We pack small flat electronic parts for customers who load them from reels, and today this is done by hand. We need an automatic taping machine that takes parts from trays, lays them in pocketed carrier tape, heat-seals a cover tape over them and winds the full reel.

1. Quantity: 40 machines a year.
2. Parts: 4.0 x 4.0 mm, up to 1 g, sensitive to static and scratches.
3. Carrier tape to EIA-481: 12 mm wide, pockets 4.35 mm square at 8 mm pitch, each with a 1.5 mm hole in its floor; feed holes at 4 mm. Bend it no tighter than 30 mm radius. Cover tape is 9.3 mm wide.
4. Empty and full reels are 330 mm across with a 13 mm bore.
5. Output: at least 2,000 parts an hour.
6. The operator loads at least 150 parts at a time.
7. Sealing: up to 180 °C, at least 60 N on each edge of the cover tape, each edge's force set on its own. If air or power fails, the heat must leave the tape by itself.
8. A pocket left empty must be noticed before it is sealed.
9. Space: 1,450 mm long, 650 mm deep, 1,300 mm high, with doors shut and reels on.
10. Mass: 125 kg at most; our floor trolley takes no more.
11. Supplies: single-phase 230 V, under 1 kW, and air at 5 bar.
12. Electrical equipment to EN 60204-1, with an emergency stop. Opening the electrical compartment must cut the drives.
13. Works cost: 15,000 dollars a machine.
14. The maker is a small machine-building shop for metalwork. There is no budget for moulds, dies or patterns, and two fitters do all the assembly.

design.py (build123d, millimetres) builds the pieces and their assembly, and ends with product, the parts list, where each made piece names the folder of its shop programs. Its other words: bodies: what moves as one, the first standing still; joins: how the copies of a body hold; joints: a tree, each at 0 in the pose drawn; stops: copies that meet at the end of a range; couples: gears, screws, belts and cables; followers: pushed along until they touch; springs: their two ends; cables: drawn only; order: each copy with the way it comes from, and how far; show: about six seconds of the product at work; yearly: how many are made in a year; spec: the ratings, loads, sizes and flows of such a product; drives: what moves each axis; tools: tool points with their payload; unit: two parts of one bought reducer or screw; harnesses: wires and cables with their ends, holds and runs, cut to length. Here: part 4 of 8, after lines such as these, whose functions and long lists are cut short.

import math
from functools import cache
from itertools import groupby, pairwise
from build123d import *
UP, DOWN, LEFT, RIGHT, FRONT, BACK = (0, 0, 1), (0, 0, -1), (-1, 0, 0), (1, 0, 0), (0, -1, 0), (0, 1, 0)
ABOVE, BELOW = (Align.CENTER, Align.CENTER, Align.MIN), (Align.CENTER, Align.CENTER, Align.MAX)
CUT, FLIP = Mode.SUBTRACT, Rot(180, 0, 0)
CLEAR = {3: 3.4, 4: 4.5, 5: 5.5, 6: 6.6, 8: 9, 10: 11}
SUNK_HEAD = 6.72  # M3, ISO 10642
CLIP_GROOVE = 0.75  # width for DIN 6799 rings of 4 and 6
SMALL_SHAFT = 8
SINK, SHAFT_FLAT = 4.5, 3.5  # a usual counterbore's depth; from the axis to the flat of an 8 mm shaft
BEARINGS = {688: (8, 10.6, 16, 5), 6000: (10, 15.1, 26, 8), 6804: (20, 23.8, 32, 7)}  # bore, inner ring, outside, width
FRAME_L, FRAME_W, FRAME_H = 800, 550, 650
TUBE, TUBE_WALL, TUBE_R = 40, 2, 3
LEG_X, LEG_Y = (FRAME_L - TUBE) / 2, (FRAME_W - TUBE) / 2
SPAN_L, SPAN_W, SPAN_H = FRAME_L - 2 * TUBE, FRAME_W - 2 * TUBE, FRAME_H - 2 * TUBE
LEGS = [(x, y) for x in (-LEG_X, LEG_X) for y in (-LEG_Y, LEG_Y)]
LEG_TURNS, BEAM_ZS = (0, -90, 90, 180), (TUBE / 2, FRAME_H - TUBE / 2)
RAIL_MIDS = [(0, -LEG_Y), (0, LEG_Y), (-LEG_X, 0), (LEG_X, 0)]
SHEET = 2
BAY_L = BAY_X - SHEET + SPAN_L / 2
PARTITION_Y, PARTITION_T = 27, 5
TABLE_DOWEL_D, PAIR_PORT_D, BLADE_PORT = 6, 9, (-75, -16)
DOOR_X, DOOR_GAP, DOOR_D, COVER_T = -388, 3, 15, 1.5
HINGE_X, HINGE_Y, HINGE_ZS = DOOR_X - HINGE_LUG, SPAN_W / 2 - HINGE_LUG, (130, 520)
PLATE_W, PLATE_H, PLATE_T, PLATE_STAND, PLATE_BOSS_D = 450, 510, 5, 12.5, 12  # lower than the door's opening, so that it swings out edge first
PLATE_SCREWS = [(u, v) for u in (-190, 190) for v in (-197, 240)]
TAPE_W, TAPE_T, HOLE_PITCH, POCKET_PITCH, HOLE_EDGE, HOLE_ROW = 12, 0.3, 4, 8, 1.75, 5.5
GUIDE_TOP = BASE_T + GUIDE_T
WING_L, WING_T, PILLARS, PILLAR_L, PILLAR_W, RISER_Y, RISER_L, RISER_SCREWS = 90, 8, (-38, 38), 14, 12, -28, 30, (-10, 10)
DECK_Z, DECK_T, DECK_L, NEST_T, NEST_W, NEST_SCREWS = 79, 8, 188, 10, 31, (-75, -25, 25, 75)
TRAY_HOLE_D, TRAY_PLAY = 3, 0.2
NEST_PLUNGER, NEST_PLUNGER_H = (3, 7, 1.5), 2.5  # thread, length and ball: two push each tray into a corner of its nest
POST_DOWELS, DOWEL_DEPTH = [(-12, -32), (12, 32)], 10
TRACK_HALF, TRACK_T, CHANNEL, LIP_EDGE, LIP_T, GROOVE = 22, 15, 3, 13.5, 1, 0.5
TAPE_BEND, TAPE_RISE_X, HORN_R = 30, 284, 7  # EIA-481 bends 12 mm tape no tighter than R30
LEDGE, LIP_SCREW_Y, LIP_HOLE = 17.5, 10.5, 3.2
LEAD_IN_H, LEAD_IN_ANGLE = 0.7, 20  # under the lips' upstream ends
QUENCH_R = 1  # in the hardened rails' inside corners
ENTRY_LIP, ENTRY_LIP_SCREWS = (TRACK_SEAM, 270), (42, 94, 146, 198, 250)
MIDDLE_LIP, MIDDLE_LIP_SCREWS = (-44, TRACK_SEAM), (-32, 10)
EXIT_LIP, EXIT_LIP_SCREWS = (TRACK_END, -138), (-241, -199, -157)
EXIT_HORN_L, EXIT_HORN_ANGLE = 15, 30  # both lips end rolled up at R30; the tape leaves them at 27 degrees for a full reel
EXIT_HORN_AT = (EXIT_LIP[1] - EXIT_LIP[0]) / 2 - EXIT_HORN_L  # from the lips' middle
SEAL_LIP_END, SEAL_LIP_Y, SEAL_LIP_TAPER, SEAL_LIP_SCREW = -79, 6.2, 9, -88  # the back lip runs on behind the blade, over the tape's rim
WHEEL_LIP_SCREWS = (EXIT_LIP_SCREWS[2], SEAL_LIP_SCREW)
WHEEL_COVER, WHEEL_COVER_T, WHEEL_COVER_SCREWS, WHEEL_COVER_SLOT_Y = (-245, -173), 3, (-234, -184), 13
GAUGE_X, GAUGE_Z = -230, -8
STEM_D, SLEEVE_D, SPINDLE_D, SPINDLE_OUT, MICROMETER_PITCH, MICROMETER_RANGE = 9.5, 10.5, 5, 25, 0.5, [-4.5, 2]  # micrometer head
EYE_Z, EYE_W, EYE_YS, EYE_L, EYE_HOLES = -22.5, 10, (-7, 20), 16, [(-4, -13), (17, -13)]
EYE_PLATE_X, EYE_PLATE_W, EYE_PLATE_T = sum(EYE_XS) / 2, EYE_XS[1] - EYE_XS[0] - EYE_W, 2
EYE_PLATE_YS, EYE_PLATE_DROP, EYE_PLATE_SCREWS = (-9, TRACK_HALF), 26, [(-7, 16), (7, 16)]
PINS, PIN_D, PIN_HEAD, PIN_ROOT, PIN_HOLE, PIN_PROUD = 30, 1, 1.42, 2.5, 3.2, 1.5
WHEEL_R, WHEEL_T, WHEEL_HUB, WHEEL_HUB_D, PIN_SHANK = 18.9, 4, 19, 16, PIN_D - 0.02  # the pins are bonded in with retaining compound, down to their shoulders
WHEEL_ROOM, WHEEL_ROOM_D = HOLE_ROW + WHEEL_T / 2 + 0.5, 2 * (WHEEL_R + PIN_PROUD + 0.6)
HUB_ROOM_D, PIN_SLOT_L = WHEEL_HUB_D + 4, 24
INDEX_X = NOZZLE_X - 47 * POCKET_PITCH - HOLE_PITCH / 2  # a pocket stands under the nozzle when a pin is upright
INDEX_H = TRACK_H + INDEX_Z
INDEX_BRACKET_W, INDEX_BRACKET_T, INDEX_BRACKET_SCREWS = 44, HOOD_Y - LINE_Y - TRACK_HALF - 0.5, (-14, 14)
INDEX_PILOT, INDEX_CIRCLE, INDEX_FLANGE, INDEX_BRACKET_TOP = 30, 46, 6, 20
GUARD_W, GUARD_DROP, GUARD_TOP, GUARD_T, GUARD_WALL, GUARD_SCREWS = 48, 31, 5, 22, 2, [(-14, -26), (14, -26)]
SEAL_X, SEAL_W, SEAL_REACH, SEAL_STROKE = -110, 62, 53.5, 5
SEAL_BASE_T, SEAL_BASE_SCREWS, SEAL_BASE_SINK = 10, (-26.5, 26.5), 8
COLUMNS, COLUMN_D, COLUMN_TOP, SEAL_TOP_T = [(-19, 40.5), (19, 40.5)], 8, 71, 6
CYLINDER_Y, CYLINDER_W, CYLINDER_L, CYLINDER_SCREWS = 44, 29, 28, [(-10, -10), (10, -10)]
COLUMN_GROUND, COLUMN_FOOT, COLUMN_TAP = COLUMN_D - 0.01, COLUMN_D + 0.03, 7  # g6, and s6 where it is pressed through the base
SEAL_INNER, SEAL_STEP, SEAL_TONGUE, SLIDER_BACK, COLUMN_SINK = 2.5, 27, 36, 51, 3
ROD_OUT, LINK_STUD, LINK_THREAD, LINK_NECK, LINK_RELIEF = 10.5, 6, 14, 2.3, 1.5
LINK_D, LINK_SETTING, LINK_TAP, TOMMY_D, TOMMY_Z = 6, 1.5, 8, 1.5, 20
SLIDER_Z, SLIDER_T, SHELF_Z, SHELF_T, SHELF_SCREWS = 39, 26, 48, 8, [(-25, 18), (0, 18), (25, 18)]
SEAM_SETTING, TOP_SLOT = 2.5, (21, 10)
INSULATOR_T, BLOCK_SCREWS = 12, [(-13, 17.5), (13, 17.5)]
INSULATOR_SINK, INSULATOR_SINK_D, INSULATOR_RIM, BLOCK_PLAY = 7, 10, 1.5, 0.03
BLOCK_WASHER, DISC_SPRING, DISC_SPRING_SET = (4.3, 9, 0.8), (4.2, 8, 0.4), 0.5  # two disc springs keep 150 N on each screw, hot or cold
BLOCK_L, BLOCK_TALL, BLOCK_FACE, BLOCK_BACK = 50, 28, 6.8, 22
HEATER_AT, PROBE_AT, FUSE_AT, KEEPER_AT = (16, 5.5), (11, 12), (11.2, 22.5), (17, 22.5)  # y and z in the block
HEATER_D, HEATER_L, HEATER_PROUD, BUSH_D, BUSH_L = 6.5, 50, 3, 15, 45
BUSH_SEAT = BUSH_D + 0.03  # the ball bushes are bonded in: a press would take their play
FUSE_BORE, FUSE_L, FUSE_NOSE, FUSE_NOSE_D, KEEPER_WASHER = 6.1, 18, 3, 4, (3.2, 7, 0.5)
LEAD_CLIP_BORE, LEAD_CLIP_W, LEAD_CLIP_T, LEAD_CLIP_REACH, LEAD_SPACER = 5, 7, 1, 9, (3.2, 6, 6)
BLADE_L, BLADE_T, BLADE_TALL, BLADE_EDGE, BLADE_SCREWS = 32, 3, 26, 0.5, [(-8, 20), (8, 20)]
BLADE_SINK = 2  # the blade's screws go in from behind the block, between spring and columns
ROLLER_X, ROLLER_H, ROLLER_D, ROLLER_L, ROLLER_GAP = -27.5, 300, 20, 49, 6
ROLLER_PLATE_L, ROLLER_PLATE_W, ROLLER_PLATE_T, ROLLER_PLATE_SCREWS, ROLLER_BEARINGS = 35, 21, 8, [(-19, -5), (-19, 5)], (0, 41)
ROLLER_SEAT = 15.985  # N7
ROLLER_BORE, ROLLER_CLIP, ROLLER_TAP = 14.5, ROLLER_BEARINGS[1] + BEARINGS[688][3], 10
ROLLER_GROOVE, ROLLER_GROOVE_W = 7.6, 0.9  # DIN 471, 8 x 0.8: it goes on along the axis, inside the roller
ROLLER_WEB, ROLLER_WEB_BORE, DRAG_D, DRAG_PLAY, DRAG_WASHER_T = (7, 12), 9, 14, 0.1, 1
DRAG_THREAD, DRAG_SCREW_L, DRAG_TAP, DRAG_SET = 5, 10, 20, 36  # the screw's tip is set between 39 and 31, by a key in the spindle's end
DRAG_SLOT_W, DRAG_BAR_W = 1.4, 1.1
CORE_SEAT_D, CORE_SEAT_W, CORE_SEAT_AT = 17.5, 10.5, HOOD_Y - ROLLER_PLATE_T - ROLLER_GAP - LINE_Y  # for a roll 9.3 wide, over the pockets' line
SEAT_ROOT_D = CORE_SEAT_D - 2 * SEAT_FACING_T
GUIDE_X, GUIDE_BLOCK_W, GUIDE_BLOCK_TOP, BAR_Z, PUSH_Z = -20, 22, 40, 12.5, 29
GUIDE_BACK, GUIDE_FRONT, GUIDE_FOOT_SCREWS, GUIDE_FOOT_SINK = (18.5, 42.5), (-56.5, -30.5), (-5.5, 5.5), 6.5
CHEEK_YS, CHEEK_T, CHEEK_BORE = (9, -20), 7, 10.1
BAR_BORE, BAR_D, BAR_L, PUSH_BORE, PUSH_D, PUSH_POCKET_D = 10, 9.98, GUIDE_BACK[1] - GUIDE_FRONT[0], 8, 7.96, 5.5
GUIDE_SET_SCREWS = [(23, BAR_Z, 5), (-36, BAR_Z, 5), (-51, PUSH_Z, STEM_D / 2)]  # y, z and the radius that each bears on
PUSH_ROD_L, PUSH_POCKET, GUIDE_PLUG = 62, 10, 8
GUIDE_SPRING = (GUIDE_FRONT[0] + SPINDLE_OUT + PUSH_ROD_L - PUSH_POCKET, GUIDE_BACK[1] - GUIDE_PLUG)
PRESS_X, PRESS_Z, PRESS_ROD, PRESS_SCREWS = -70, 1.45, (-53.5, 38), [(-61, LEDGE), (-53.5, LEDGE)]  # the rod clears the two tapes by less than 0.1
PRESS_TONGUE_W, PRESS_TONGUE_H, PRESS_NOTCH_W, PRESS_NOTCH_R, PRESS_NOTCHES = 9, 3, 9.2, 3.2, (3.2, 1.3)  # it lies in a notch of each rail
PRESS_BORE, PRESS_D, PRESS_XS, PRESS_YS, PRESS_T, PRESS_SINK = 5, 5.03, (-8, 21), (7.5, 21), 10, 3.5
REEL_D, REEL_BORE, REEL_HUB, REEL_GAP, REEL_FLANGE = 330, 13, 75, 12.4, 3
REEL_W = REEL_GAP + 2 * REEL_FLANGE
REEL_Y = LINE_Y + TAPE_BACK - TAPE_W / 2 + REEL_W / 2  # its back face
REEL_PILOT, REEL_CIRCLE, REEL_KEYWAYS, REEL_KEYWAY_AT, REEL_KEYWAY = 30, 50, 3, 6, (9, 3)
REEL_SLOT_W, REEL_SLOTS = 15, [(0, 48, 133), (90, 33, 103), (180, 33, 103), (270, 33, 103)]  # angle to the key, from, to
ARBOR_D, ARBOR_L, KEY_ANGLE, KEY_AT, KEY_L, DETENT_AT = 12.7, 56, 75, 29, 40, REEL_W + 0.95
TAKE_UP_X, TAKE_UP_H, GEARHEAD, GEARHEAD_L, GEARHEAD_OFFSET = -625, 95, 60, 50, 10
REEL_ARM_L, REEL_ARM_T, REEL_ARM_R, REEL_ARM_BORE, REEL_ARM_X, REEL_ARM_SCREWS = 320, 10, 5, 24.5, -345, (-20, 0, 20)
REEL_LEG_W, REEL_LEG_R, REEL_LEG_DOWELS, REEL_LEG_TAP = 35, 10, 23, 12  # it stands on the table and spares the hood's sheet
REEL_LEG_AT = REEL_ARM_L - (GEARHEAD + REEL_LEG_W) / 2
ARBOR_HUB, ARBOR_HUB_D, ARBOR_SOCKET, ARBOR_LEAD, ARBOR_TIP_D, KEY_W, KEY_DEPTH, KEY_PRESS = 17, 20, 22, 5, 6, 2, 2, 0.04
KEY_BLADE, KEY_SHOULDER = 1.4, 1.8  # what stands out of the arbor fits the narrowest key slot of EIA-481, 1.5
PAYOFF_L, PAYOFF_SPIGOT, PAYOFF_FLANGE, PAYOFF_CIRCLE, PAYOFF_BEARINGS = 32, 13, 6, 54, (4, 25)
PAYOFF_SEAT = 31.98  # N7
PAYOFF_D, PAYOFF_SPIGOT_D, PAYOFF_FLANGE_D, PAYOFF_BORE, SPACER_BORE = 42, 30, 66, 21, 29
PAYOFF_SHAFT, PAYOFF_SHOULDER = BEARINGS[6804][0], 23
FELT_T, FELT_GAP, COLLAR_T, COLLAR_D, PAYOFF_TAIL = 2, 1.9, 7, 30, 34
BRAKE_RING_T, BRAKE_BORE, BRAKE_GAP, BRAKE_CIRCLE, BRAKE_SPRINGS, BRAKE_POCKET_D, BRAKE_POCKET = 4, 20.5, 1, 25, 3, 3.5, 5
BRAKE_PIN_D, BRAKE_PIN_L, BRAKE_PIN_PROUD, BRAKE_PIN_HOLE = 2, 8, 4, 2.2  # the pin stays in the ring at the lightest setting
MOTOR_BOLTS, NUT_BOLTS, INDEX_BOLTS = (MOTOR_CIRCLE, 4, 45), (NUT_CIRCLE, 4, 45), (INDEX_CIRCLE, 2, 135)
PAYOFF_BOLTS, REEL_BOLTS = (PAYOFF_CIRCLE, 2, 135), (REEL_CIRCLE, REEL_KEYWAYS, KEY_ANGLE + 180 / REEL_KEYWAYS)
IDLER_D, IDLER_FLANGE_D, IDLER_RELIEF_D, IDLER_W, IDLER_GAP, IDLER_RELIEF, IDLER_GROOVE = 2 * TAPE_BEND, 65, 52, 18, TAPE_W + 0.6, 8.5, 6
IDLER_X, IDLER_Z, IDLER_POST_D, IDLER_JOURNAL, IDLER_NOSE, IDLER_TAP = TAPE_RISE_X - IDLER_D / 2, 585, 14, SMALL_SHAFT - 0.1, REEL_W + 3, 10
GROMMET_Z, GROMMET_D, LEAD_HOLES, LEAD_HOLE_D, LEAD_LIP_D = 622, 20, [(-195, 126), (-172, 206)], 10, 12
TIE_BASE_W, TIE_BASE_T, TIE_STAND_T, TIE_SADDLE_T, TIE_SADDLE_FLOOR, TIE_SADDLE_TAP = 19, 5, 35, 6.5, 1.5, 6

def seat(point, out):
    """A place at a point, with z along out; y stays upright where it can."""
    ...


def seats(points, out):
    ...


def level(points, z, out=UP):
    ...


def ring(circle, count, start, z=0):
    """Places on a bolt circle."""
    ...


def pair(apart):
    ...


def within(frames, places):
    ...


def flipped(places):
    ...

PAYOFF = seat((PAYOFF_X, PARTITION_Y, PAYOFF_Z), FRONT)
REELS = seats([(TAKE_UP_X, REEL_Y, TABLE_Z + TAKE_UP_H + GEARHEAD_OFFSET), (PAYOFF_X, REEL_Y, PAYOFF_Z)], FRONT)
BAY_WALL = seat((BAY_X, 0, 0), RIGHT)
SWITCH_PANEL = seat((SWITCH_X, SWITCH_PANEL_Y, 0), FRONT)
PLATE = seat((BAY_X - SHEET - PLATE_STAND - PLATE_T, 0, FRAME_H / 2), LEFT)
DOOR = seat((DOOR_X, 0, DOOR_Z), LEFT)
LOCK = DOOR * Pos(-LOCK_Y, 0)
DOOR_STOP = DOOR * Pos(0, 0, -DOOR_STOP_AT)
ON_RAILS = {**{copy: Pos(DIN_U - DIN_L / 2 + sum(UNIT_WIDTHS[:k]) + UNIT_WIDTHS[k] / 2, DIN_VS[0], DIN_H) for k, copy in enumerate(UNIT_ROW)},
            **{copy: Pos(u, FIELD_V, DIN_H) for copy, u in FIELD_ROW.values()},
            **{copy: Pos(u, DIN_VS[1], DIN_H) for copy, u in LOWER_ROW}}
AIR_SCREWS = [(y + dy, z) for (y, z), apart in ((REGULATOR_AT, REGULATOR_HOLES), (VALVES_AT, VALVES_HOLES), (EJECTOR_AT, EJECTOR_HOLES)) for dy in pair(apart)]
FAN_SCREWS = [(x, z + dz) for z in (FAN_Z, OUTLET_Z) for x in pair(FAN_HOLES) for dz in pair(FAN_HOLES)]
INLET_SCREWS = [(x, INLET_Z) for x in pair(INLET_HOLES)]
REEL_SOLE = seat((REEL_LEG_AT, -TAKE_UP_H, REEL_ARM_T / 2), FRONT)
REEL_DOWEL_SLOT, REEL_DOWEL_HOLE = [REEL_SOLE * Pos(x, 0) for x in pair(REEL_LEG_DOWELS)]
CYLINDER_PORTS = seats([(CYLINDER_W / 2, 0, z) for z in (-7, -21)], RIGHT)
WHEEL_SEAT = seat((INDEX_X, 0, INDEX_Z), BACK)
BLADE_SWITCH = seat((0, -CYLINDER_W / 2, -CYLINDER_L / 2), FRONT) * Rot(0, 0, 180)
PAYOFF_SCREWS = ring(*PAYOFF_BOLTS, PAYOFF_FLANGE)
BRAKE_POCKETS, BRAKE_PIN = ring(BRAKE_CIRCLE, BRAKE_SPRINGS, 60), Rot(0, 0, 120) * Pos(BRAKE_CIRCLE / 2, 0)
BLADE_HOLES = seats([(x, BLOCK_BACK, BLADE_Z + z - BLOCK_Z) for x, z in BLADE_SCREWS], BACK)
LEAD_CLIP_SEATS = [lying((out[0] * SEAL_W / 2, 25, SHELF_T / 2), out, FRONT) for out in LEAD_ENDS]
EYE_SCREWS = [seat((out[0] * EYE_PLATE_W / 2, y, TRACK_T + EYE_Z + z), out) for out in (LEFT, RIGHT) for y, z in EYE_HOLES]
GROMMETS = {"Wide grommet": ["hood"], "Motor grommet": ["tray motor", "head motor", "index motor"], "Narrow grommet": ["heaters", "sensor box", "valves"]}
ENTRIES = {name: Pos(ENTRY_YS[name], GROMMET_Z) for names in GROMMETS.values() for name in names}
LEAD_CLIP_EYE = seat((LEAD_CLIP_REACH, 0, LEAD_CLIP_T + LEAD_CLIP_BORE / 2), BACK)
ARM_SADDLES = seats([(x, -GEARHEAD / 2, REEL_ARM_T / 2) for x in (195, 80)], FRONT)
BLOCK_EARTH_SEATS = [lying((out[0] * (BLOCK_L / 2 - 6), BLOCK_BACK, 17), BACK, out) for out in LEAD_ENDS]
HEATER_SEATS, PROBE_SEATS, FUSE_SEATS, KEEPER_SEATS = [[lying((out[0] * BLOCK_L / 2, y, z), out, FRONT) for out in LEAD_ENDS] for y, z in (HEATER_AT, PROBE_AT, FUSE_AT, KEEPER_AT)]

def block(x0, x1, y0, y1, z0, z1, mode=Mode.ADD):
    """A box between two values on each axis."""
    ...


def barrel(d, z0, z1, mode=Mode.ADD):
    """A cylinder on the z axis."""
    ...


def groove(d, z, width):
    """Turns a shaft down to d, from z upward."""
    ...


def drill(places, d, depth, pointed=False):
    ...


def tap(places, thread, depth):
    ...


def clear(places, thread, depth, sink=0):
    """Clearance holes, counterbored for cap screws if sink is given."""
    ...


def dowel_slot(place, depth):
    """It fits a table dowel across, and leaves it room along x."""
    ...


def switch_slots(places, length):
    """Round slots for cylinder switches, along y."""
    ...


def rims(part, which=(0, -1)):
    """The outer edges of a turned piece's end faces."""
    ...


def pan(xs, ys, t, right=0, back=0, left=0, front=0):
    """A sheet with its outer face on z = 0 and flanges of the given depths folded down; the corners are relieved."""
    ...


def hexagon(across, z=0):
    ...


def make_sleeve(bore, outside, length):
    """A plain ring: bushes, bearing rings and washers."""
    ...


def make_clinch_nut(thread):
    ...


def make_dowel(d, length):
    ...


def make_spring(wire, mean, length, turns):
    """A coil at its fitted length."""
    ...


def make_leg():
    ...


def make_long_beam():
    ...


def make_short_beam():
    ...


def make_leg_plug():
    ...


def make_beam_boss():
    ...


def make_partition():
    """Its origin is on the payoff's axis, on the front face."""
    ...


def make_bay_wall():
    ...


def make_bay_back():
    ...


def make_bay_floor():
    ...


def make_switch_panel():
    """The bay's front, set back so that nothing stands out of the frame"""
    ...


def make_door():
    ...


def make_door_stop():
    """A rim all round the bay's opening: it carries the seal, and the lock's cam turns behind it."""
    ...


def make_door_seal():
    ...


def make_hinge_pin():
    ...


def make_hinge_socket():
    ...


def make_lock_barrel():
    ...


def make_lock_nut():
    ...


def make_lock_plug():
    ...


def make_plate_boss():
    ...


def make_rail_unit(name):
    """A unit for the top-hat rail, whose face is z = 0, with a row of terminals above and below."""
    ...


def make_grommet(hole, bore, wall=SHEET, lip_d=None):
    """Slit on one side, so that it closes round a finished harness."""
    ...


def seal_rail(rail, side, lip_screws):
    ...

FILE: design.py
def make_back_seal_rail():
    with BuildPart() as room:
        barrel(WHEEL_ROOM_D, 0, WHEEL_ROOM)
        fillet(rims(room, [-1]), QUENCH_R)
    with BuildPart() as rail:
        seal_rail(rail, 1, WHEEL_COVER_SCREWS + WHEEL_LIP_SCREWS)
        with Locations(WHEEL_SEAT):
            add(room.part, mode=CUT)
            barrel(HUB_ROOM_D, 0, TRACK_HALF, CUT)
        tap(seats([(GUIDE_X + x, TRACK_HALF, -TRACK_T / 2) for x in GUIDE_FOOT_SCREWS], BACK), 4, 8)
        tap(level(PRESS_SCREWS, 0), 3, 8)
    return rail.part


def make_front_seal_rail():
    with BuildPart() as rail:
        seal_rail(rail, -1, EXIT_LIP_SCREWS)
        with Locations(seat((GAUGE_X, -TRACK_HALF, GAUGE_Z), FRONT)):
            drill([Pos()], STEM_D, 10)
            drill([Pos()], CLEAR[SPINDLE_D], TRACK_HALF)
        tap([Pos(GAUGE_X, -LEDGE)], 3, -GAUGE_Z)
    return rail.part


def lip(ends, screws):
    """A strip that keeps the tape down, about its middle; its screws' heads bear on it alone."""
    middle = sum(ends) / 2
    block(ends[0] - middle, ends[1] - middle, CHANNEL, LIP_EDGE, -LIP_T, 0)
    drill([Pos(x - middle, LIP_SCREW_Y) for x in screws], LIP_HOLE, LIP_T)


def lead_in(x, inward):
    """Bevels a lip's underside at the end where the tape comes in."""
    run = inward * LEAD_IN_H / math.tan(math.radians(LEAD_IN_ANGLE))
    with BuildSketch(Plane.XZ) as bevel:
        Polygon((x, -LIP_T), (x + run, -LIP_T), (x, LEAD_IN_H - LIP_T), align=None)
    extrude(bevel.sketch, LIP_EDGE, both=True, mode=CUT)


@cache
def make_entry_lip():
    with BuildPart() as strip:
        lip(ENTRY_LIP, ENTRY_LIP_SCREWS)
    return strip.part


@cache
def make_middle_lip():
    with BuildPart() as strip:
        lip(MIDDLE_LIP, MIDDLE_LIP_SCREWS)
    return strip.part


def exit_horn(out):
    """Rolls up the end of a lip where the tape leaves; out is the way to that end along x."""
    start = out * EXIT_HORN_AT
    block(start, start + out * EXIT_HORN_L, CHANNEL, LIP_EDGE, -LIP_T, 0, CUT)
    with BuildSketch(Plane.YZ.offset(start)) as root:
        with Locations((CHANNEL, -LIP_T)):
            Rectangle(LIP_EDGE - CHANNEL, LIP_T, align=Align.MIN)
    revolve(root.sketch, Axis((start, 0, TAPE_BEND), (0, -out, 0)), EXIT_HORN_ANGLE)


def exit_lip_blank():
    with BuildPart() as strip:
        lip(EXIT_LIP, EXIT_LIP_SCREWS)
    return strip.part


def make_exit_lip():
    with BuildPart() as strip:
        add(exit_lip_blank())
        exit_horn(1)
        lead_in((EXIT_LIP[0] - EXIT_LIP[1]) / 2, 1)
    return strip.part


def pin_slot(x, width):
    with BuildSketch() as slot:
        with Locations((x, HOLE_ROW)):
            SlotOverall(PIN_SLOT_L, width)
    return slot.sketch


def wheel_lip_blank():
    middle = sum(EXIT_LIP) / 2
    start, stop = EXIT_LIP[1] - middle, SEAL_LIP_END - middle
    with BuildPart() as strip:
        with BuildSketch():
            Polygon((start, CHANNEL), (start + SEAL_LIP_TAPER, SEAL_LIP_Y), (stop, SEAL_LIP_Y), (stop, LIP_EDGE), (start, LIP_EDGE), align=None)
        extrude(amount=-LIP_T)
        lip(EXIT_LIP, WHEEL_COVER_SCREWS + WHEEL_LIP_SCREWS)
        extrude(pin_slot(INDEX_X - middle, 2.2), -LIP_T, mode=CUT)
    return strip.part


def make_wheel_lip():
    with BuildPart() as strip:
        add(wheel_lip_blank())
        exit_horn(-1)
        lead_in(SEAL_LIP_END - sum(EXIT_LIP) / 2, -1)
    return strip.part


def make_wheel_cover():
    with BuildPart() as cover:
        block(WHEEL_COVER[0] - INDEX_X, WHEEL_COVER[1] - INDEX_X, 2, TRACK_HALF, 0, WHEEL_COVER_T)
        extrude(pin_slot(0, 3), WHEEL_COVER_T, mode=CUT)
        with BuildSketch():
            with Locations(*[(x - INDEX_X, WHEEL_COVER_SLOT_Y) for x in WHEEL_COVER_SCREWS]):
                SlotOverall(12, CLEAR[3], rotation=90)
        extrude(amount=WHEEL_COVER_T, mode=CUT)
    return cover.part


def make_tape_sensor_plate():
    """Under the back entry rail, with a sensor on each flange"""
    with BuildPart() as plate:
        pan(pair(EYE_PLATE_W), EYE_PLATE_YS, EYE_PLATE_T, right=EYE_PLATE_DROP, left=EYE_PLATE_DROP)
        tap(EYE_SCREWS, 3, EYE_PLATE_T)
        clear(level(EYE_PLATE_SCREWS, 0), 3, EYE_PLATE_T)
    return plate.part


@cache
def make_tape_sensor():
    """Its beam rises on the z axis."""
    with BuildPart() as sensor:
        block(*pair(EYE_W), *EYE_YS, -EYE_L, 0)
        chamfer(sensor.edges().filter_by(Axis.X), 0.8)
        block(-3, 3, -3, 7, -0.3, 0, CUT)  # window
        clear(seats([(EYE_W / 2, y, z) for y, z in EYE_HOLES], RIGHT), 3, EYE_W)
    return sensor.part


def make_index_bracket():
    """Takes a 40 mm servo flange on z = 0: pilot 30, two M4 on a circle of 46."""
    with BuildPart() as bracket:
        block(*pair(INDEX_BRACKET_W), -INDEX_H, INDEX_BRACKET_TOP, 0, INDEX_BRACKET_T)
        Hole(INDEX_PILOT / 2)
        tap(ring(*INDEX_BOLTS, INDEX_BRACKET_T), 4, INDEX_BRACKET_T)
        tap(level(GUARD_SCREWS, INDEX_BRACKET_T), 3, 9)
        tap(seats([(x, -INDEX_H, INDEX_BRACKET_T / 2) for x in INDEX_BRACKET_SCREWS], FRONT), 6, 14)
    return bracket.part


def make_wheel_guard():
    """Closes the pin wheel in below the rails"""
    with BuildPart() as guard:
        block(*pair(GUARD_W), -GUARD_DROP, GUARD_TOP, 0, GUARD_T)
        barrel(GUARD_W - 2 * GUARD_WALL, 0, GUARD_T - GUARD_WALL, CUT)
        clear(level(GUARD_SCREWS, GUARD_T), 3, GUARD_T, SINK)
    return guard.part


def make_index_motor():
    """100 W servo; its flange lies on z = 0 and its sockets face -y."""
    with BuildPart() as motor:
        Box(40, 40, 59, align=BELOW)
        chamfer(motor.edges().filter_by(Axis.Z), 1)
        with Locations(*ring(*INDEX_BOLTS, -INDEX_FLANGE)):
            barrel(7.6, -60, 0, CUT)
            block(0, 8, -3.8, 3.8, -60, 0, CUT)
        barrel(38, -101, -59)
        block(-11, 11, -30, 0, -101, -86)
        block(-11, 11, -32, -20, -57, -39)
        barrel(INDEX_PILOT - 0.02, 0, 2.5)
        clear(ring(*INDEX_BOLTS), 4, INDEX_FLANGE)
        barrel(8.1, -50, 2.5, CUT)
    return motor.part


PIN_PLACES = [Rot(0, 0, 90 + 360 * k / PINS) * seat((WHEEL_R, 0, 0), RIGHT) for k in range(PINS)]
WHEEL_SCREW = seat((0, -WHEEL_HUB_D / 2, -12), FRONT)


def make_pin_wheel():
    with BuildPart() as wheel:
        barrel(2 * WHEEL_R, *pair(WHEEL_T))
        barrel(WHEEL_HUB_D, -WHEEL_HUB, 0)
        chamfer(rims(wheel), 0.3)
        Hole(SMALL_SHAFT / 2)
        drill(PIN_PLACES, PIN_D, PIN_HOLE, pointed=True)
        tap([WHEEL_SCREW], 4, WHEEL_HUB_D / 2)
    return wheel.part


@cache
def make_sprocket_pin():
    with BuildPart() as pin:
        with BuildSketch(Plane.XZ):
            Polygon((0, -PIN_ROOT), (0.35, -PIN_ROOT), (PIN_SHANK / 2, 0.2 - PIN_ROOT), (PIN_SHANK / 2, 0),
                    (PIN_HEAD / 2, 0), (PIN_HEAD / 2, 0.4), (0.35, PIN_PROUD), (0, PIN_PROUD), align=None)
        revolve(axis=Axis.Z)
    return pin.part


@cache
def make_micrometer_sleeve():
    """Its shoulder lies on z = 0, the stem below."""
    with BuildPart() as sleeve:
        barrel(STEM_D, -9.5, 0)
        barrel(SLEEVE_D, 0, 22)
        Hole(SPINDLE_D / 2)
        with Locations(seat((0, SLEEVE_D / 2, 4), BACK)):
            Box(0.25, 7, 0.4, mode=CUT)  # the line that the thimble is read against
            with GridLocations(1, 2 * MICROMETER_PITCH, 1, 7):
                Box(3, 0.25, 0.4, mode=CUT)  # ticks
    return sleeve.part


@cache
def make_micrometer_thimble():
    with BuildPart() as thimble:
        barrel(12.5, 3, 33)
        chamfer(rims(thimble), 0.6)
        barrel(SLEEVE_D + 0.2, 3, 25, CUT)
        barrel(SPINDLE_D, -SPINDLE_OUT, 35)
        barrel(8.5, 34.5, 39)
        with Locations(*ring(12.5, 25, 0, 5)):
            Box(0.4, 0.25, 4, mode=CUT)  # ticks
    return thimble.part


# ---------------------------------------------------------------- Sealing units

@cache
def make_sealer_base():
    with BuildPart() as base:
        block(*pair(SEAL_W), TRACK_HALF, SEAL_REACH, -SEAL_BASE_T, 0)
        drill(level(COLUMNS, 0), COLUMN_D, SEAL_BASE_T)
        drill([Pos(0, CYLINDER_Y)], CLEAR[LINK_D], SEAL_BASE_T)
        tap(level([(x, CYLINDER_Y + y) for x, y in CYLINDER_SCREWS], 0), 3, SEAL_BASE_T)
        clear(seats([(x, SEAL_REACH, -SEAL_BASE_T / 2) for x in SEAL_BASE_SCREWS], BACK), 3, SEAL_REACH, SEAL_BASE_SINK)
    return base.part


@cache
def make_sealer_column():
    with BuildPart() as column:
        barrel(COLUMN_FOOT, -SEAL_BASE_T, 0)
        barrel(COLUMN_GROUND, 0, COLUMN_TOP)
        chamfer(rims(column), 0.3)
        tap([Pos(0, 0, COLUMN_TOP)], 3, COLUMN_TAP)
    return column.part


@cache
def make_sealer_top():
    with BuildPart() as top:
        with BuildSketch() as outline:
            with Locations((0, SEAL_REACH)):
                Rectangle(SEAL_W, SEAL_REACH - SEAL_STEP, align=(Align.CENTER, Align.MAX))
                Rectangle(SEAL_TONGUE, SEAL_REACH - SEAL_INNER, align=(Align.CENTER, Align.MAX))
            fillet(outline.vertices().group_by(Axis.Y)[1].sort_by(Axis.X)[1:3], 2.5)
            with Locations(SHELF_SCREWS[1]):
                SlotOverall(*TOP_SLOT, rotation=90, mode=CUT)
        extrude(amount=SEAL_TOP_T)
        clear(level(COLUMNS, SEAL_TOP_T), 3, SEAL_TOP_T, COLUMN_SINK)
    return top.part


@cache
def make_sealer_slider():
    link = seat((0, CYLINDER_Y, SLIDER_Z - SHELF_Z), DOWN)
    with BuildPart() as slider:
        block(*pair(SEAL_W), SEAL_STEP + 0.5, SLIDER_BACK, SLIDER_Z - SHELF_Z, SLIDER_Z + SLIDER_T - SHELF_Z)
        block(*pair(SEAL_W), SEAL_INNER, SLIDER_BACK, 0, SHELF_T)
        with Locations(*COLUMNS):
            Hole(BUSH_SEAT / 2)
        tap([link], 4, SLIDER_T)
        clear([link], 4, SLIDER_T - LINK_TAP)
        tap(LEAD_CLIP_SEATS, 3, 6.5)
        with BuildSketch():
            with Locations(*SHELF_SCREWS):
                SlotOverall(CLEAR[4] + SEAM_SETTING, CLEAR[4], rotation=90)  # the seam is set across the tape here
        extrude(amount=SHELF_T, mode=CUT)
    return slider.part


@cache
def make_insulator():
    """The heater block sits between its two rims."""
    with BuildPart() as insulator:
        block(*pair(SEAL_W), SEAL_INNER, SEAL_STEP - 1, -INSULATOR_T - INSULATOR_RIM, 0)
        block(*pair(SEAL_W), BLOCK_FACE - BLOCK_PLAY, BLOCK_BACK + BLOCK_PLAY, -INSULATOR_T - INSULATOR_RIM, -INSULATOR_T, CUT)
        tap(level(SHELF_SCREWS, 0), 4, INSULATOR_T)
        clear(level(BLOCK_SCREWS, 0), 4, INSULATOR_T)
        drill(level(BLOCK_SCREWS, 0), INSULATOR_SINK_D, INSULATOR_SINK)
    return insulator.part


@cache
def make_disc_spring():
    """DIN 2093, as it is set; its rim lies on z = 0."""
    bore, outside, t = DISC_SPRING
    land = 0.3
    with BuildPart() as spring:
        with BuildSketch(Plane.XZ):
            Polygon((outside / 2, 0), (outside / 2, t), (bore / 2 + land, DISC_SPRING_SET), (bore / 2, DISC_SPRING_SET),
                    (bore / 2, DISC_SPRING_SET - t), (outside / 2 - land, 0), align=None)
        revolve(axis=Axis.Z)
    return spring.part


@cache
def make_lead_clip():
    """Grips the block's leads on the cool slider, so that only their long loop flexes"""
    with BuildPart() as clip:
        block(-LEAD_CLIP_W / 2, LEAD_CLIP_REACH, *pair(LEAD_CLIP_W), 0, LEAD_CLIP_T)
        with Locations(LEAD_CLIP_EYE):
            barrel(LEAD_CLIP_BORE + 2 * LEAD_CLIP_T, *pair(LEAD_CLIP_W))
            barrel(LEAD_CLIP_BORE, *pair(LEAD_CLIP_W), CUT)
        clear([Pos(0, 0, LEAD_CLIP_T)], 3, LEAD_CLIP_T)
    return clip.part


@cache
def make_heater_block():
    """Both ends are alike, so that one block serves either side of the track."""
    with BuildPart() as heater_block:
        block(*pair(BLOCK_L), BLOCK_FACE, BLOCK_BACK, 0, BLOCK_TALL)
        drill(HEATER_SEATS[:1], HEATER_D, BLOCK_L)
        tap(PROBE_SEATS, 4, 10)
        drill(FUSE_SEATS, FUSE_BORE, FUSE_L)
        tap(BLOCK_EARTH_SEATS + KEEPER_SEATS, 3, 6.5)
        tap([seat((0, BLOCK_BACK, HEATER_AT[1]), BACK)], 3, BLOCK_BACK - HEATER_AT[0])
        tap(level(BLOCK_SCREWS, BLOCK_TALL), 4, 8)
        clear(BLADE_HOLES, 3, BLOCK_BACK - BLOCK_FACE, BLADE_SINK)
    return heater_block.part


@cache
def make_sealing_blade():
    """Its edge lies on z = 0 and its back on y = 0."""
    with BuildPart() as blade:
        with BuildSketch(Plane.YZ):
            Polygon((-BLADE_T, 0), (BLADE_EDGE - BLADE_T, 0), (0, BLADE_T - BLADE_EDGE), (0, BLADE_TALL), (-BLADE_T, BLADE_TALL), align=None)
        extrude(amount=BLADE_L / 2, both=True)
        tap(seats([(x, 0, z) for x, z in BLADE_SCREWS], BACK), 3, BLADE_T)
    return blade.part


def make_heater():
    return make_dowel(HEATER_D - 0.02, HEATER_L)


@cache
def make_thermal_fuse():
    """A closed ceramic case insulates it from the block; a washer's rim on its shoulder, z = 0, keeps it in its bore."""
    with BuildPart() as fuse:
        barrel(FUSE_BORE - 0.1, -FUSE_L, 0)
        barrel(FUSE_NOSE_D, 0, FUSE_NOSE)
        chamfer(rims(fuse), 0.3)
    return fuse.part


@cache
def make_thermocouple():
    with BuildPart() as probe:
        barrel(4, -8, 0)
        extrude(hexagon(5.5), 3)
        barrel(3, 3, 6)
    return probe.part


@cache
def make_seal_cylinder():
    """Compact cylinder 16 x 5; the rod's face lies on z = 0 and the ports face +x."""
    with BuildPart() as cylinder:
        Box(CYLINDER_W, CYLINDER_W, CYLINDER_L, align=BELOW)
        chamfer(cylinder.edges().filter_by(Axis.Z), 3.5)
        clear(level([(x, y) for x in pair(20) for y in pair(20)], 0), 3, CYLINDER_L)
        barrel(6.1, -8, 0, CUT)
        barrel(16, -14 - SEAL_STROKE, -8, CUT)
        tap(CYLINDER_PORTS, 5, 5)
        switch_slots([BLADE_SWITCH], CYLINDER_L)
    return cylinder.part


@cache
def make_seal_piston():
    with BuildPart() as piston:
        barrel(15.9, -14, -8)
        barrel(6, -8, ROD_OUT)
        tap([Pos(0, 0, ROD_OUT)], 3, 7)
    return piston.part


LINK_FOOT = ROD_OUT - SEAL_BASE_T
LINK_SHOULDER, LINK_TOP = SLIDER_Z - LINK_SETTING, COLUMN_TOP - LINK_SETTING


@cache
def make_link_rod():
    """Turned in the slider's thread, it sets the blade's height; the nut on top locks it."""
    with BuildPart() as rod:
        barrel(3, LINK_FOOT - LINK_STUD, LINK_FOOT)
        groove(LINK_NECK, LINK_FOOT - LINK_RELIEF, LINK_RELIEF)
        barrel(LINK_D, LINK_FOOT, LINK_SHOULDER)
        barrel(4, LINK_SHOULDER, LINK_TOP)
        chamfer(rims(rod), 0.4)
        drill([seat((LINK_D / 2, 0, TOMMY_Z), RIGHT)], TOMMY_D, LINK_D)  # for the bar that turns it
    return rod.part


def make_blade_spring():
    return make_spring(0.9, 8, SLIDER_Z, 14)  # lifts the blade with 14 N when the air fails


# ---------------------------------------------------------------- Cover tape

def make_roller_plate():
    with BuildPart() as plate:
        block(ROLLER_PLATE_W / 2 - ROLLER_PLATE_L, ROLLER_PLATE_W / 2, *pair(ROLLER_PLATE_W), 0, ROLLER_PLATE_T)
        clear([seat((0, 0, 0), DOWN)], 4, ROLLER_PLATE_T, SINK)
        tap(level(ROLLER_PLATE_SCREWS, ROLLER_PLATE_T), 4, ROLLER_PLATE_T)
    return plate.part


def make_roller_spindle():
    with BuildPart() as spindle:
        barrel(10, -ROLLER_GAP, 0)
        barrel(BEARINGS[688][0], 0, ROLLER_L)
        groove(ROLLER_GROOVE, ROLLER_CLIP, ROLLER_GROOVE_W)
        chamfer(rims(spindle), 0.4)
        block(SHAFT_FLAT, SMALL_SHAFT, *pair(SMALL_SHAFT), ROLLER_WEB[1], ROLLER_L, CUT)  # keeps the drag washer from turning
        tap([seat((0, 0, -ROLLER_GAP), DOWN)], 4, ROLLER_TAP)
        tap([Pos(0, 0, ROLLER_L)], DRAG_THREAD, DRAG_TAP)
        with BuildSketch(Plane.YZ):  # the spring plate's bar slides in it
            with Locations((0, ROLLER_L)):
                SlotOverall(2 * DRAG_TAP, DRAG_SLOT_W, rotation=90)
        extrude(amount=SMALL_SHAFT, both=True, mode=CUT)
    return spindle.part

def make_cover_tape_roller():
    """The roll of cover tape hangs by its core between the shoulders of a shallow seat, and turns the roller by its weight."""
    with BuildPart() as roller:
        barrel(ROLLER_D, 0, ROLLER_L)
        chamfer(rims(roller), 0.5)
        groove(SEAT_ROOT_D, CORE_SEAT_AT - CORE_SEAT_W / 2, CORE_SEAT_W)
        Hole(ROLLER_WEB_BORE / 2)
        barrel(ROLLER_BORE, 0, ROLLER_WEB[0], CUT)
        barrel(ROLLER_BORE, ROLLER_WEB[1], ROLLER_L, CUT)
        barrel(ROLLER_SEAT, 0, BEARINGS[688][3], CUT)
        barrel(ROLLER_SEAT, ROLLER_BEARINGS[1], ROLLER_L, CUT)
    return roller.part


DRAG_WASHER_Z = ROLLER_WEB[1] + FELT_GAP


def make_drag_washer():
    with BuildPart() as washer:
        with BuildSketch(mode=Mode.PRIVATE) as bore:
            Circle(SMALL_SHAFT / 2 + DRAG_PLAY)
            with Locations((SHAFT_FLAT + DRAG_PLAY, 0)):
                Rectangle(DRAG_D, DRAG_D, align=(Align.MIN, Align.CENTER), mode=CUT)
        barrel(DRAG_D, 0, DRAG_WASHER_T)
        extrude(bore.sketch, DRAG_WASHER_T, mode=CUT)
    return washer.part


def make_spring_plate():
    """A ring on the drag spring; the setting screw bears on the bar across it"""
    with BuildPart() as plate:
        barrel(DRAG_D, -DRAG_WASHER_T, 0)
        Hole(SMALL_SHAFT / 2 + 2 * DRAG_PLAY)
        block(*pair(ROLLER_WEB_BORE), *pair(DRAG_BAR_W), -DRAG_WASHER_T, 0)
    return plate.part


def make_drag_spring():
    """Presses a felt on the roller's web with 0.75 to 3.9 N, as the screw is set: a drag of 0.15 to 0.75 N at the seat"""
    return make_spring(0.7, 10, DRAG_SET - DRAG_WASHER_Z - 2 * DRAG_WASHER_T, 8)


def guide_body(part, ys, bottom, bar, push):
    """A block of the side guide, with bores for the bar and the push rod."""
    block(*pair(GUIDE_BLOCK_W), *ys, bottom, GUIDE_BLOCK_TOP)
    chamfer(part.edges().filter_by(Axis.Y).group_by(Axis.Z)[-1], 2)
    drill([seat((0, ys[1], BAR_Z), BACK)], bar, ys[1] - ys[0])
    drill([seat((0, ys[1], PUSH_Z), BACK)], push, ys[1] - ys[0])


def make_guide_bracket():
    with BuildPart() as bracket:
        guide_body(bracket, GUIDE_BACK, 0, BAR_BORE, PUSH_BORE)
        block(*pair(GUIDE_BLOCK_W), TRACK_HALF, GUIDE_BACK[1], -TRACK_T, 0)
        tap([seat((0, GUIDE_BACK[1], PUSH_Z), BACK)], 10, GUIDE_PLUG + 2.5)
        clear(seats([(x, GUIDE_BACK[1], -TRACK_T / 2) for x in GUIDE_FOOT_SCREWS], BACK), 4, GUIDE_BACK[1] - TRACK_HALF, GUIDE_FOOT_SINK)
        tap(seats([(GUIDE_BLOCK_W / 2, y, z) for y, z, _ in GUIDE_SET_SCREWS[:1]], RIGHT), 4, GUIDE_BLOCK_W / 2)
    return bracket.part


def make_micrometer_block():
    with BuildPart() as holder:
        guide_body(holder, GUIDE_FRONT, 2, BAR_BORE, STEM_D)
        tap(seats([(GUIDE_BLOCK_W / 2, y, z) for y, z, _ in GUIDE_SET_SCREWS[1:]], RIGHT), 4, GUIDE_BLOCK_W / 2)
    return holder.part


@cache
def make_guide_cheek():
    with BuildPart() as cheek:
        guide_body(cheek, pair(CHEEK_T), 3, CHEEK_BORE, PUSH_BORE)
        tap([seat((GUIDE_BLOCK_W / 2, 0, PUSH_Z), RIGHT)], 3, GUIDE_BLOCK_W / 2)
    return cheek.part


def make_guide_bar():
    with BuildPart() as bar:
        barrel(BAR_D, 0, BAR_L)
        chamfer(rims(bar), 0.5)
    return bar.part


def make_push_rod():
    with BuildPart() as rod:
        barrel(PUSH_D, 0, PUSH_ROD_L)
        chamfer(rims(rod), 0.4)
        drill([Pos(0, 0, PUSH_ROD_L)], PUSH_POCKET_D, PUSH_POCKET)
    return rod.part


def make_guide_spring():
    return make_spring(0.5, 4.5, GUIDE_SPRING[1] - GUIDE_SPRING[0], 12)


def make_press_block():
    with BuildPart() as press_block:
        block(*PRESS_XS, *PRESS_YS, 0, PRESS_T)
        block(*pair(PRESS_TONGUE_W), PRESS_YS[0] + PRESS_NOTCH_R, PRESS_YS[1], -PRESS_TONGUE_H, 0)
        drill([seat((0, PRESS_YS[1], PRESS_Z), BACK)], PRESS_BORE, PRESS_YS[1])
        clear(level([(x - PRESS_X, y) for x, y in PRESS_SCREWS], PRESS_T), 3, PRESS_T, PRESS_SINK)
    return press_block.part


def make_press_rod():
    with BuildPart() as rod:
        barrel(PRESS_D, *PRESS_ROD)
        chamfer(rims(rod), 0.5)
    return rod.part


# ---------------------------------------------------------------- Take-up and payoff

def reel_bore():
    """Bore 13 with three keyways, EIA-481."""
    barrel(REEL_BORE, 0, REEL_W, CUT)
    with BuildSketch() as keyways:
        with PolarLocations(REEL_KEYWAY_AT, REEL_KEYWAYS, KEY_ANGLE):
            SlotOverall(*REEL_KEYWAY)
    extrude(keyways.sketch, REEL_W, mode=CUT)


def reel_windows(width):
    for angle, inner, outer in REEL_SLOTS:
        with Locations(Rot(0, 0, KEY_ANGLE + angle)):
            block(inner, outer, *pair(REEL_SLOT_W), 0, width, CUT)


@cache
def make_reel_disc():
    with BuildPart() as disc:
        barrel(REEL_D, 0, REEL_FLANGE)
        Hole(REEL_PILOT / 2)
        reel_windows(REEL_FLANGE)
        with Locations(*ring(*REEL_BOLTS, REEL_FLANGE)):
            CounterSinkHole(CLEAR[3] / 2, SUNK_HEAD / 2, counter_sink_angle=90)
    return disc.part


def make_reel_hub():
    with BuildPart() as hub:
        barrel(REEL_HUB, REEL_FLANGE, REEL_W - REEL_FLANGE)
        barrel(REEL_PILOT - 0.2, 0, REEL_W)
        reel_bore()
        tap(ring(*REEL_BOLTS, REEL_W), 3, REEL_W)
        with BuildSketch():
            with PolarLocations(REEL_HUB / 2, 1, KEY_ANGLE + 90):
                SlotOverall(16, 3)  # takes the tape's end
        extrude(amount=REEL_W, mode=CUT)
    return hub.part


def make_supply_reel():
    """The reel that empty carrier tape comes on"""
    with BuildPart() as reel:
        barrel(REEL_D, 0, REEL_FLANGE)
        barrel(REEL_HUB, 0, REEL_W)
        barrel(REEL_D, REEL_W - REEL_FLANGE, REEL_W)
        reel_bore()
        reel_windows(REEL_W)
    return reel.part


DISCS = within(REELS[:1], [Pos(0, 0, REEL_FLANGE) * Rot(0, 0, 2 * KEY_ANGLE) * FLIP, Pos(0, 0, REEL_W - REEL_FLANGE)])
KEY_SEAT = Rot(0, 0, KEY_ANGLE) * seat((ARBOR_D / 2 - KEY_DEPTH, 0, KEY_AT), RIGHT)
DETENT_SEAT = Rot(0, 0, KEY_ANGLE - 90) * seat((ARBOR_D / 2, 0, DETENT_AT), RIGHT)
ARBOR_SCREW = seat((ARBOR_HUB_D / 2, 0, -ARBOR_HUB / 2), RIGHT)
COLLAR_SCREW = seat((COLLAR_D / 2, 0, -COLLAR_T / 2), RIGHT)


def key_blank(width):
    with BuildPart() as blank:
        with BuildSketch():
            SlotOverall(KEY_L, width, rotation=90)
        extrude(amount=2 * KEY_DEPTH)
    return blank.part


@cache
def make_reel_key():
    with BuildPart() as key:
        add(key_blank(KEY_W + KEY_PRESS))
        with GridLocations(KEY_BLADE + KEY_W, 1, 2, 1):
            block(*pair(KEY_W), *pair(KEY_L), KEY_SHOULDER, 2 * KEY_DEPTH, CUT)
    return key.part


def reel_arbor():
    """The nose for a reel's 13 mm bore, from its shoulder on z = 0."""
    barrel(ARBOR_D, 0, ARBOR_L - ARBOR_LEAD)
    with Locations((0, 0, ARBOR_L)):
        Cone(ARBOR_D / 2, ARBOR_TIP_D / 2, ARBOR_LEAD, align=BELOW)
    add(KEY_SEAT * key_blank(KEY_W), mode=CUT)
    tap([DETENT_SEAT], 4, ARBOR_D)


def make_take_up_arbor():
    with BuildPart() as arbor:
        barrel(ARBOR_HUB_D, -ARBOR_HUB, 0)
        chamfer(rims(arbor), 0.5)
        reel_arbor()
        drill([seat((0, 0, -ARBOR_HUB), DOWN)], SMALL_SHAFT, ARBOR_SOCKET, pointed=True)
        tap([ARBOR_SCREW], 4, ARBOR_HUB_D / 2)
    return arbor.part


@cache
def make_ball_plunger(d=4, length=9, ball=2.5, proud=0.8):
    with BuildPart() as plunger:
        barrel(d, -length, 0)
        chamfer(rims(plunger), 0.3)
        with Locations((0, 0, proud - ball / 2)):
            Sphere(ball / 2)
        block(*pair(d), -0.3, 0.3, -length, 0.7 - length, CUT)
    return plunger.part


def make_nest_plunger():
    """The tray presses its ball in by half the stroke, with about 4 N"""
    return make_ball_plunger(*NEST_PLUNGER, TRAY_PLAY)


def make_reel_arm():
    with BuildPart() as arm:
        block(-GEARHEAD / 2, REEL_ARM_L - GEARHEAD / 2, *pair(GEARHEAD), 0, REEL_ARM_T)
        block(REEL_LEG_AT - REEL_LEG_W / 2, REEL_LEG_AT + REEL_LEG_W / 2, -TAKE_UP_H, 0, 0, REEL_ARM_T)
        _, under, over = arm.edges().filter_by(Axis.Z).group_by(Axis.Y)
        tip, root = under.sort_by(Axis.X)
        fillet([tip, *over], REEL_ARM_R)
        fillet(root, REEL_LEG_R)
        drill([REEL_DOWEL_HOLE], TABLE_DOWEL_D, DOWEL_DEPTH, pointed=True)
        dowel_slot(REEL_DOWEL_SLOT, DOWEL_DEPTH)
        tap([REEL_SOLE], 5, REEL_LEG_TAP)
        drill([Pos(0, GEARHEAD_OFFSET, REEL_ARM_T)], REEL_ARM_BORE, REEL_ARM_T)
        tap(ring(*MOTOR_BOLTS, REEL_ARM_T), 4, REEL_ARM_T)
        tap(level([(REEL_ARM_X - TAKE_UP_X, y) for y in REEL_ARM_SCREWS], REEL_ARM_T), 5, REEL_ARM_T)
        tap(ARM_SADDLES, 3, TIE_SADDLE_TAP)
    return arm.part


def make_gearmotor():
    with BuildPart() as motor:
        Box(GEARHEAD, GEARHEAD, GEARHEAD_L, align=BELOW)
        barrel(59, -GEARHEAD_L - 88, -GEARHEAD_L)
        clear(flipped(ring(*MOTOR_BOLTS, -GEARHEAD_L)), 4, GEARHEAD_L, SINK)
        with Locations((0, GEARHEAD_OFFSET)):
            barrel(24, 0, 3)
            barrel(8.1, -30, 3, CUT)
    return motor.part


def make_payoff_housing():
    with BuildPart() as housing:
        barrel(PAYOFF_SPIGOT_D, -PAYOFF_SPIGOT, 0)
        barrel(PAYOFF_FLANGE_D, 0, PAYOFF_FLANGE)
        barrel(PAYOFF_D, 0, PAYOFF_L)
        chamfer(rims(housing), 0.5)
        Hole(PAYOFF_BORE / 2)
        barrel(SPACER_BORE, PAYOFF_BEARINGS[0] - 1, PAYOFF_L, CUT)
        barrel(PAYOFF_SEAT, PAYOFF_BEARINGS[0], PAYOFF_L, CUT)
        clear(PAYOFF_SCREWS, 5, PAYOFF_FLANGE)
    return housing.part


def make_payoff_spacer():
    _, _, outside, width = BEARINGS[6804]
    return make_sleeve(SPACER_BORE, outside - 0.1, PAYOFF_BEARINGS[1] - PAYOFF_BEARINGS[0] - width)


def make_payoff_spindle():
    wall = REEL_Y - PARTITION_Y
    with BuildPart() as spindle:
        barrel(PAYOFF_SHAFT, wall - PAYOFF_TAIL, 0)
        barrel(PAYOFF_SHOULDER, wall + PAYOFF_L, 0)
        chamfer(rims(spindle), 0.5)
        reel_arbor()
    return spindle.part


def make_brake_felt():
    return make_sleeve(BRAKE_BORE, COLLAR_D, FELT_T)


def make_brake_ring():
    """The collar's pin turns it, and the collar's springs press it on the felt"""
    with BuildPart() as brake_ring:
        barrel(COLLAR_D, -BRAKE_RING_T, 0)
        Hole(BRAKE_BORE / 2)
        drill([BRAKE_PIN], BRAKE_PIN_HOLE, BRAKE_RING_T)
    return brake_ring.part


def make_brake_spring():
    """The three press with 15 N; moving the collar along its spindle sets 10 to 18"""
    return make_spring(0.4, 2.8, BRAKE_POCKET + BRAKE_GAP, 7)


def make_brake_collar():
    with BuildPart() as collar:
        barrel(COLLAR_D, -COLLAR_T, 0)
        chamfer(rims(collar), 0.3)
        Hole(PAYOFF_SHAFT / 2 + 0.02)
        tap([COLLAR_SCREW], 4, 8)
        drill(BRAKE_POCKETS, BRAKE_POCKET_D, BRAKE_POCKET)
        drill([BRAKE_PIN], BRAKE_PIN_D, BRAKE_POCKET)
    return collar.part


def make_idler_spindle():
    wall = REEL_Y - PARTITION_Y
    with BuildPart() as spindle:
        barrel(IDLER_POST_D, wall, 0)
        barrel(IDLER_JOURNAL, 0, IDLER_NOSE)
        groove(IDLER_GROOVE, REEL_W, CLIP_GROOVE)
        chamfer(rims(spindle), 0.4)
        tap([seat((0, 0, wall), DOWN)], 5, IDLER_TAP)
    return spindle.part


def make_tape_idler():
    """The tape runs on its edges, with the pockets in the relief."""
    with BuildPart() as idler:
        barrel(IDLER_FLANGE_D, *pair(IDLER_W))
        chamfer(rims(idler), 0.5)
        groove(IDLER_D, -IDLER_GAP / 2, IDLER_GAP)
        groove(IDLER_RELIEF_D, -IDLER_RELIEF / 2, IDLER_RELIEF)
        Hole(SMALL_SHAFT / 2)
    return idler.part


# ---------------------------------------------------------------- The machine

def each(frames, places, piece):
    """Copies of a piece at the same places in one frame or several."""
    return [place * piece for place in within(frames if isinstance(frames, list) else [frames], places)]


def rail_units(name):
    return [PLATE * place * make_rail_unit(name) for copy, place in ON_RAILS.items() if copy.startswith(name + "-")]


def entry_grommets(name, bore):
    return each(BAY_WALL, [ENTRIES[entry] for entry in GROMMETS[name]], make_grommet(GROMMET_D, bore))


def lips(ends, sides):
    return [Pos(sum(ends) / 2, 0) * Rot(0, 0, angle) for angle in sides]


HERE = [Pos()]
FRAME_ENDS = ((FRAME_H, UP), (0, DOWN))
BAY_MIDDLE = (BAY_L - SPAN_L) / 2
HINGES = [Pos(HINGE_X, HINGE_Y, z) for z in HINGE_ZS]
LIP_SCREWS = [(x, side * LIP_SCREW_Y) for side, last in ((1, WHEEL_LIP_SCREWS), (-1, EXIT_LIP_SCREWS)) for x in ENTRY_LIP_SCREWS + MIDDLE_LIP_SCREWS + last]
WING_TOP, DECK_TOP = GUIDE_TOP + WING_T, DECK_Z + DECK_T

if __name__ == "__main__":
    assembly = Compound(children=[
        *[Pos(x, y) * Rot(0, 0, turn) * make_leg() for (x, y), turn in zip(LEGS, LEG_TURNS)],  # Leg
        *[Pos(0, y, z) * make_long_beam() for z in BEAM_ZS for y in (-LEG_Y, LEG_Y)],  # Long beam
        *[Pos(x, 0, z) * Rot(0, 0, 90) * make_short_beam() for z in BEAM_ZS for x in (-LEG_X, LEG_X)],  # Short beam
        *[place * make_leg_plug() for z, out in FRAME_ENDS for place in level(LEGS, z, out)],  # Leg plug
        *[place * make_beam_boss() for z, out in FRAME_ENDS for place in level(RAIL_MIDS, z, out)],  # Beam boss
        PAYOFF * make_partition(),  # Partition-1
        BAY_WALL * make_bay_wall(),  # Bay wall-1
        *each(BAY_WALL, level(AIR_SCREWS, -SHEET, DOWN), make_clinch_nut(4)),  # Wall nut
        seat((BAY_MIDDLE, FRAME_W / 2, FRAME_H / 2), BACK) * make_bay_back(),  # Bay back-1
        Pos(BAY_MIDDLE, 0, TUBE) * make_bay_floor(),  # Bay floor-1
        SWITCH_PANEL * make_switch_panel(),  # Switch panel-1
        *each(SWITCH_PANEL, level(FAN_SCREWS, -SHEET, DOWN), make_clinch_nut(4)),  # Fan nut
        *each(SWITCH_PANEL, level(INLET_SCREWS, -SHEET, DOWN), make_clinch_nut(3)),  # Inlet nut
        DOOR_STOP * make_door_stop(),  # Door stop-1
        DOOR_STOP * make_door_seal(),  # Door seal-1
        *each(PLATE, level(PLATE_SCREWS, -PLATE_T - PLATE_STAND), make_plate_boss()),  # Plate boss
        *each(HINGES, [Rot(0, 0, 90)], make_hinge_pin()),  # Hinge pin
        *each(HINGES, HERE, make_hinge_socket()),  # Hinge socket
        DOOR * make_door(),  # Door-1
        LOCK * make_lock_barrel(),  # Lock barrel-1
        LOCK * Pos(0, 0, -COVER_T) * make_lock_nut(),  # Lock nut-1
        LOCK * make_lock_plug(),  # Lock plug-1
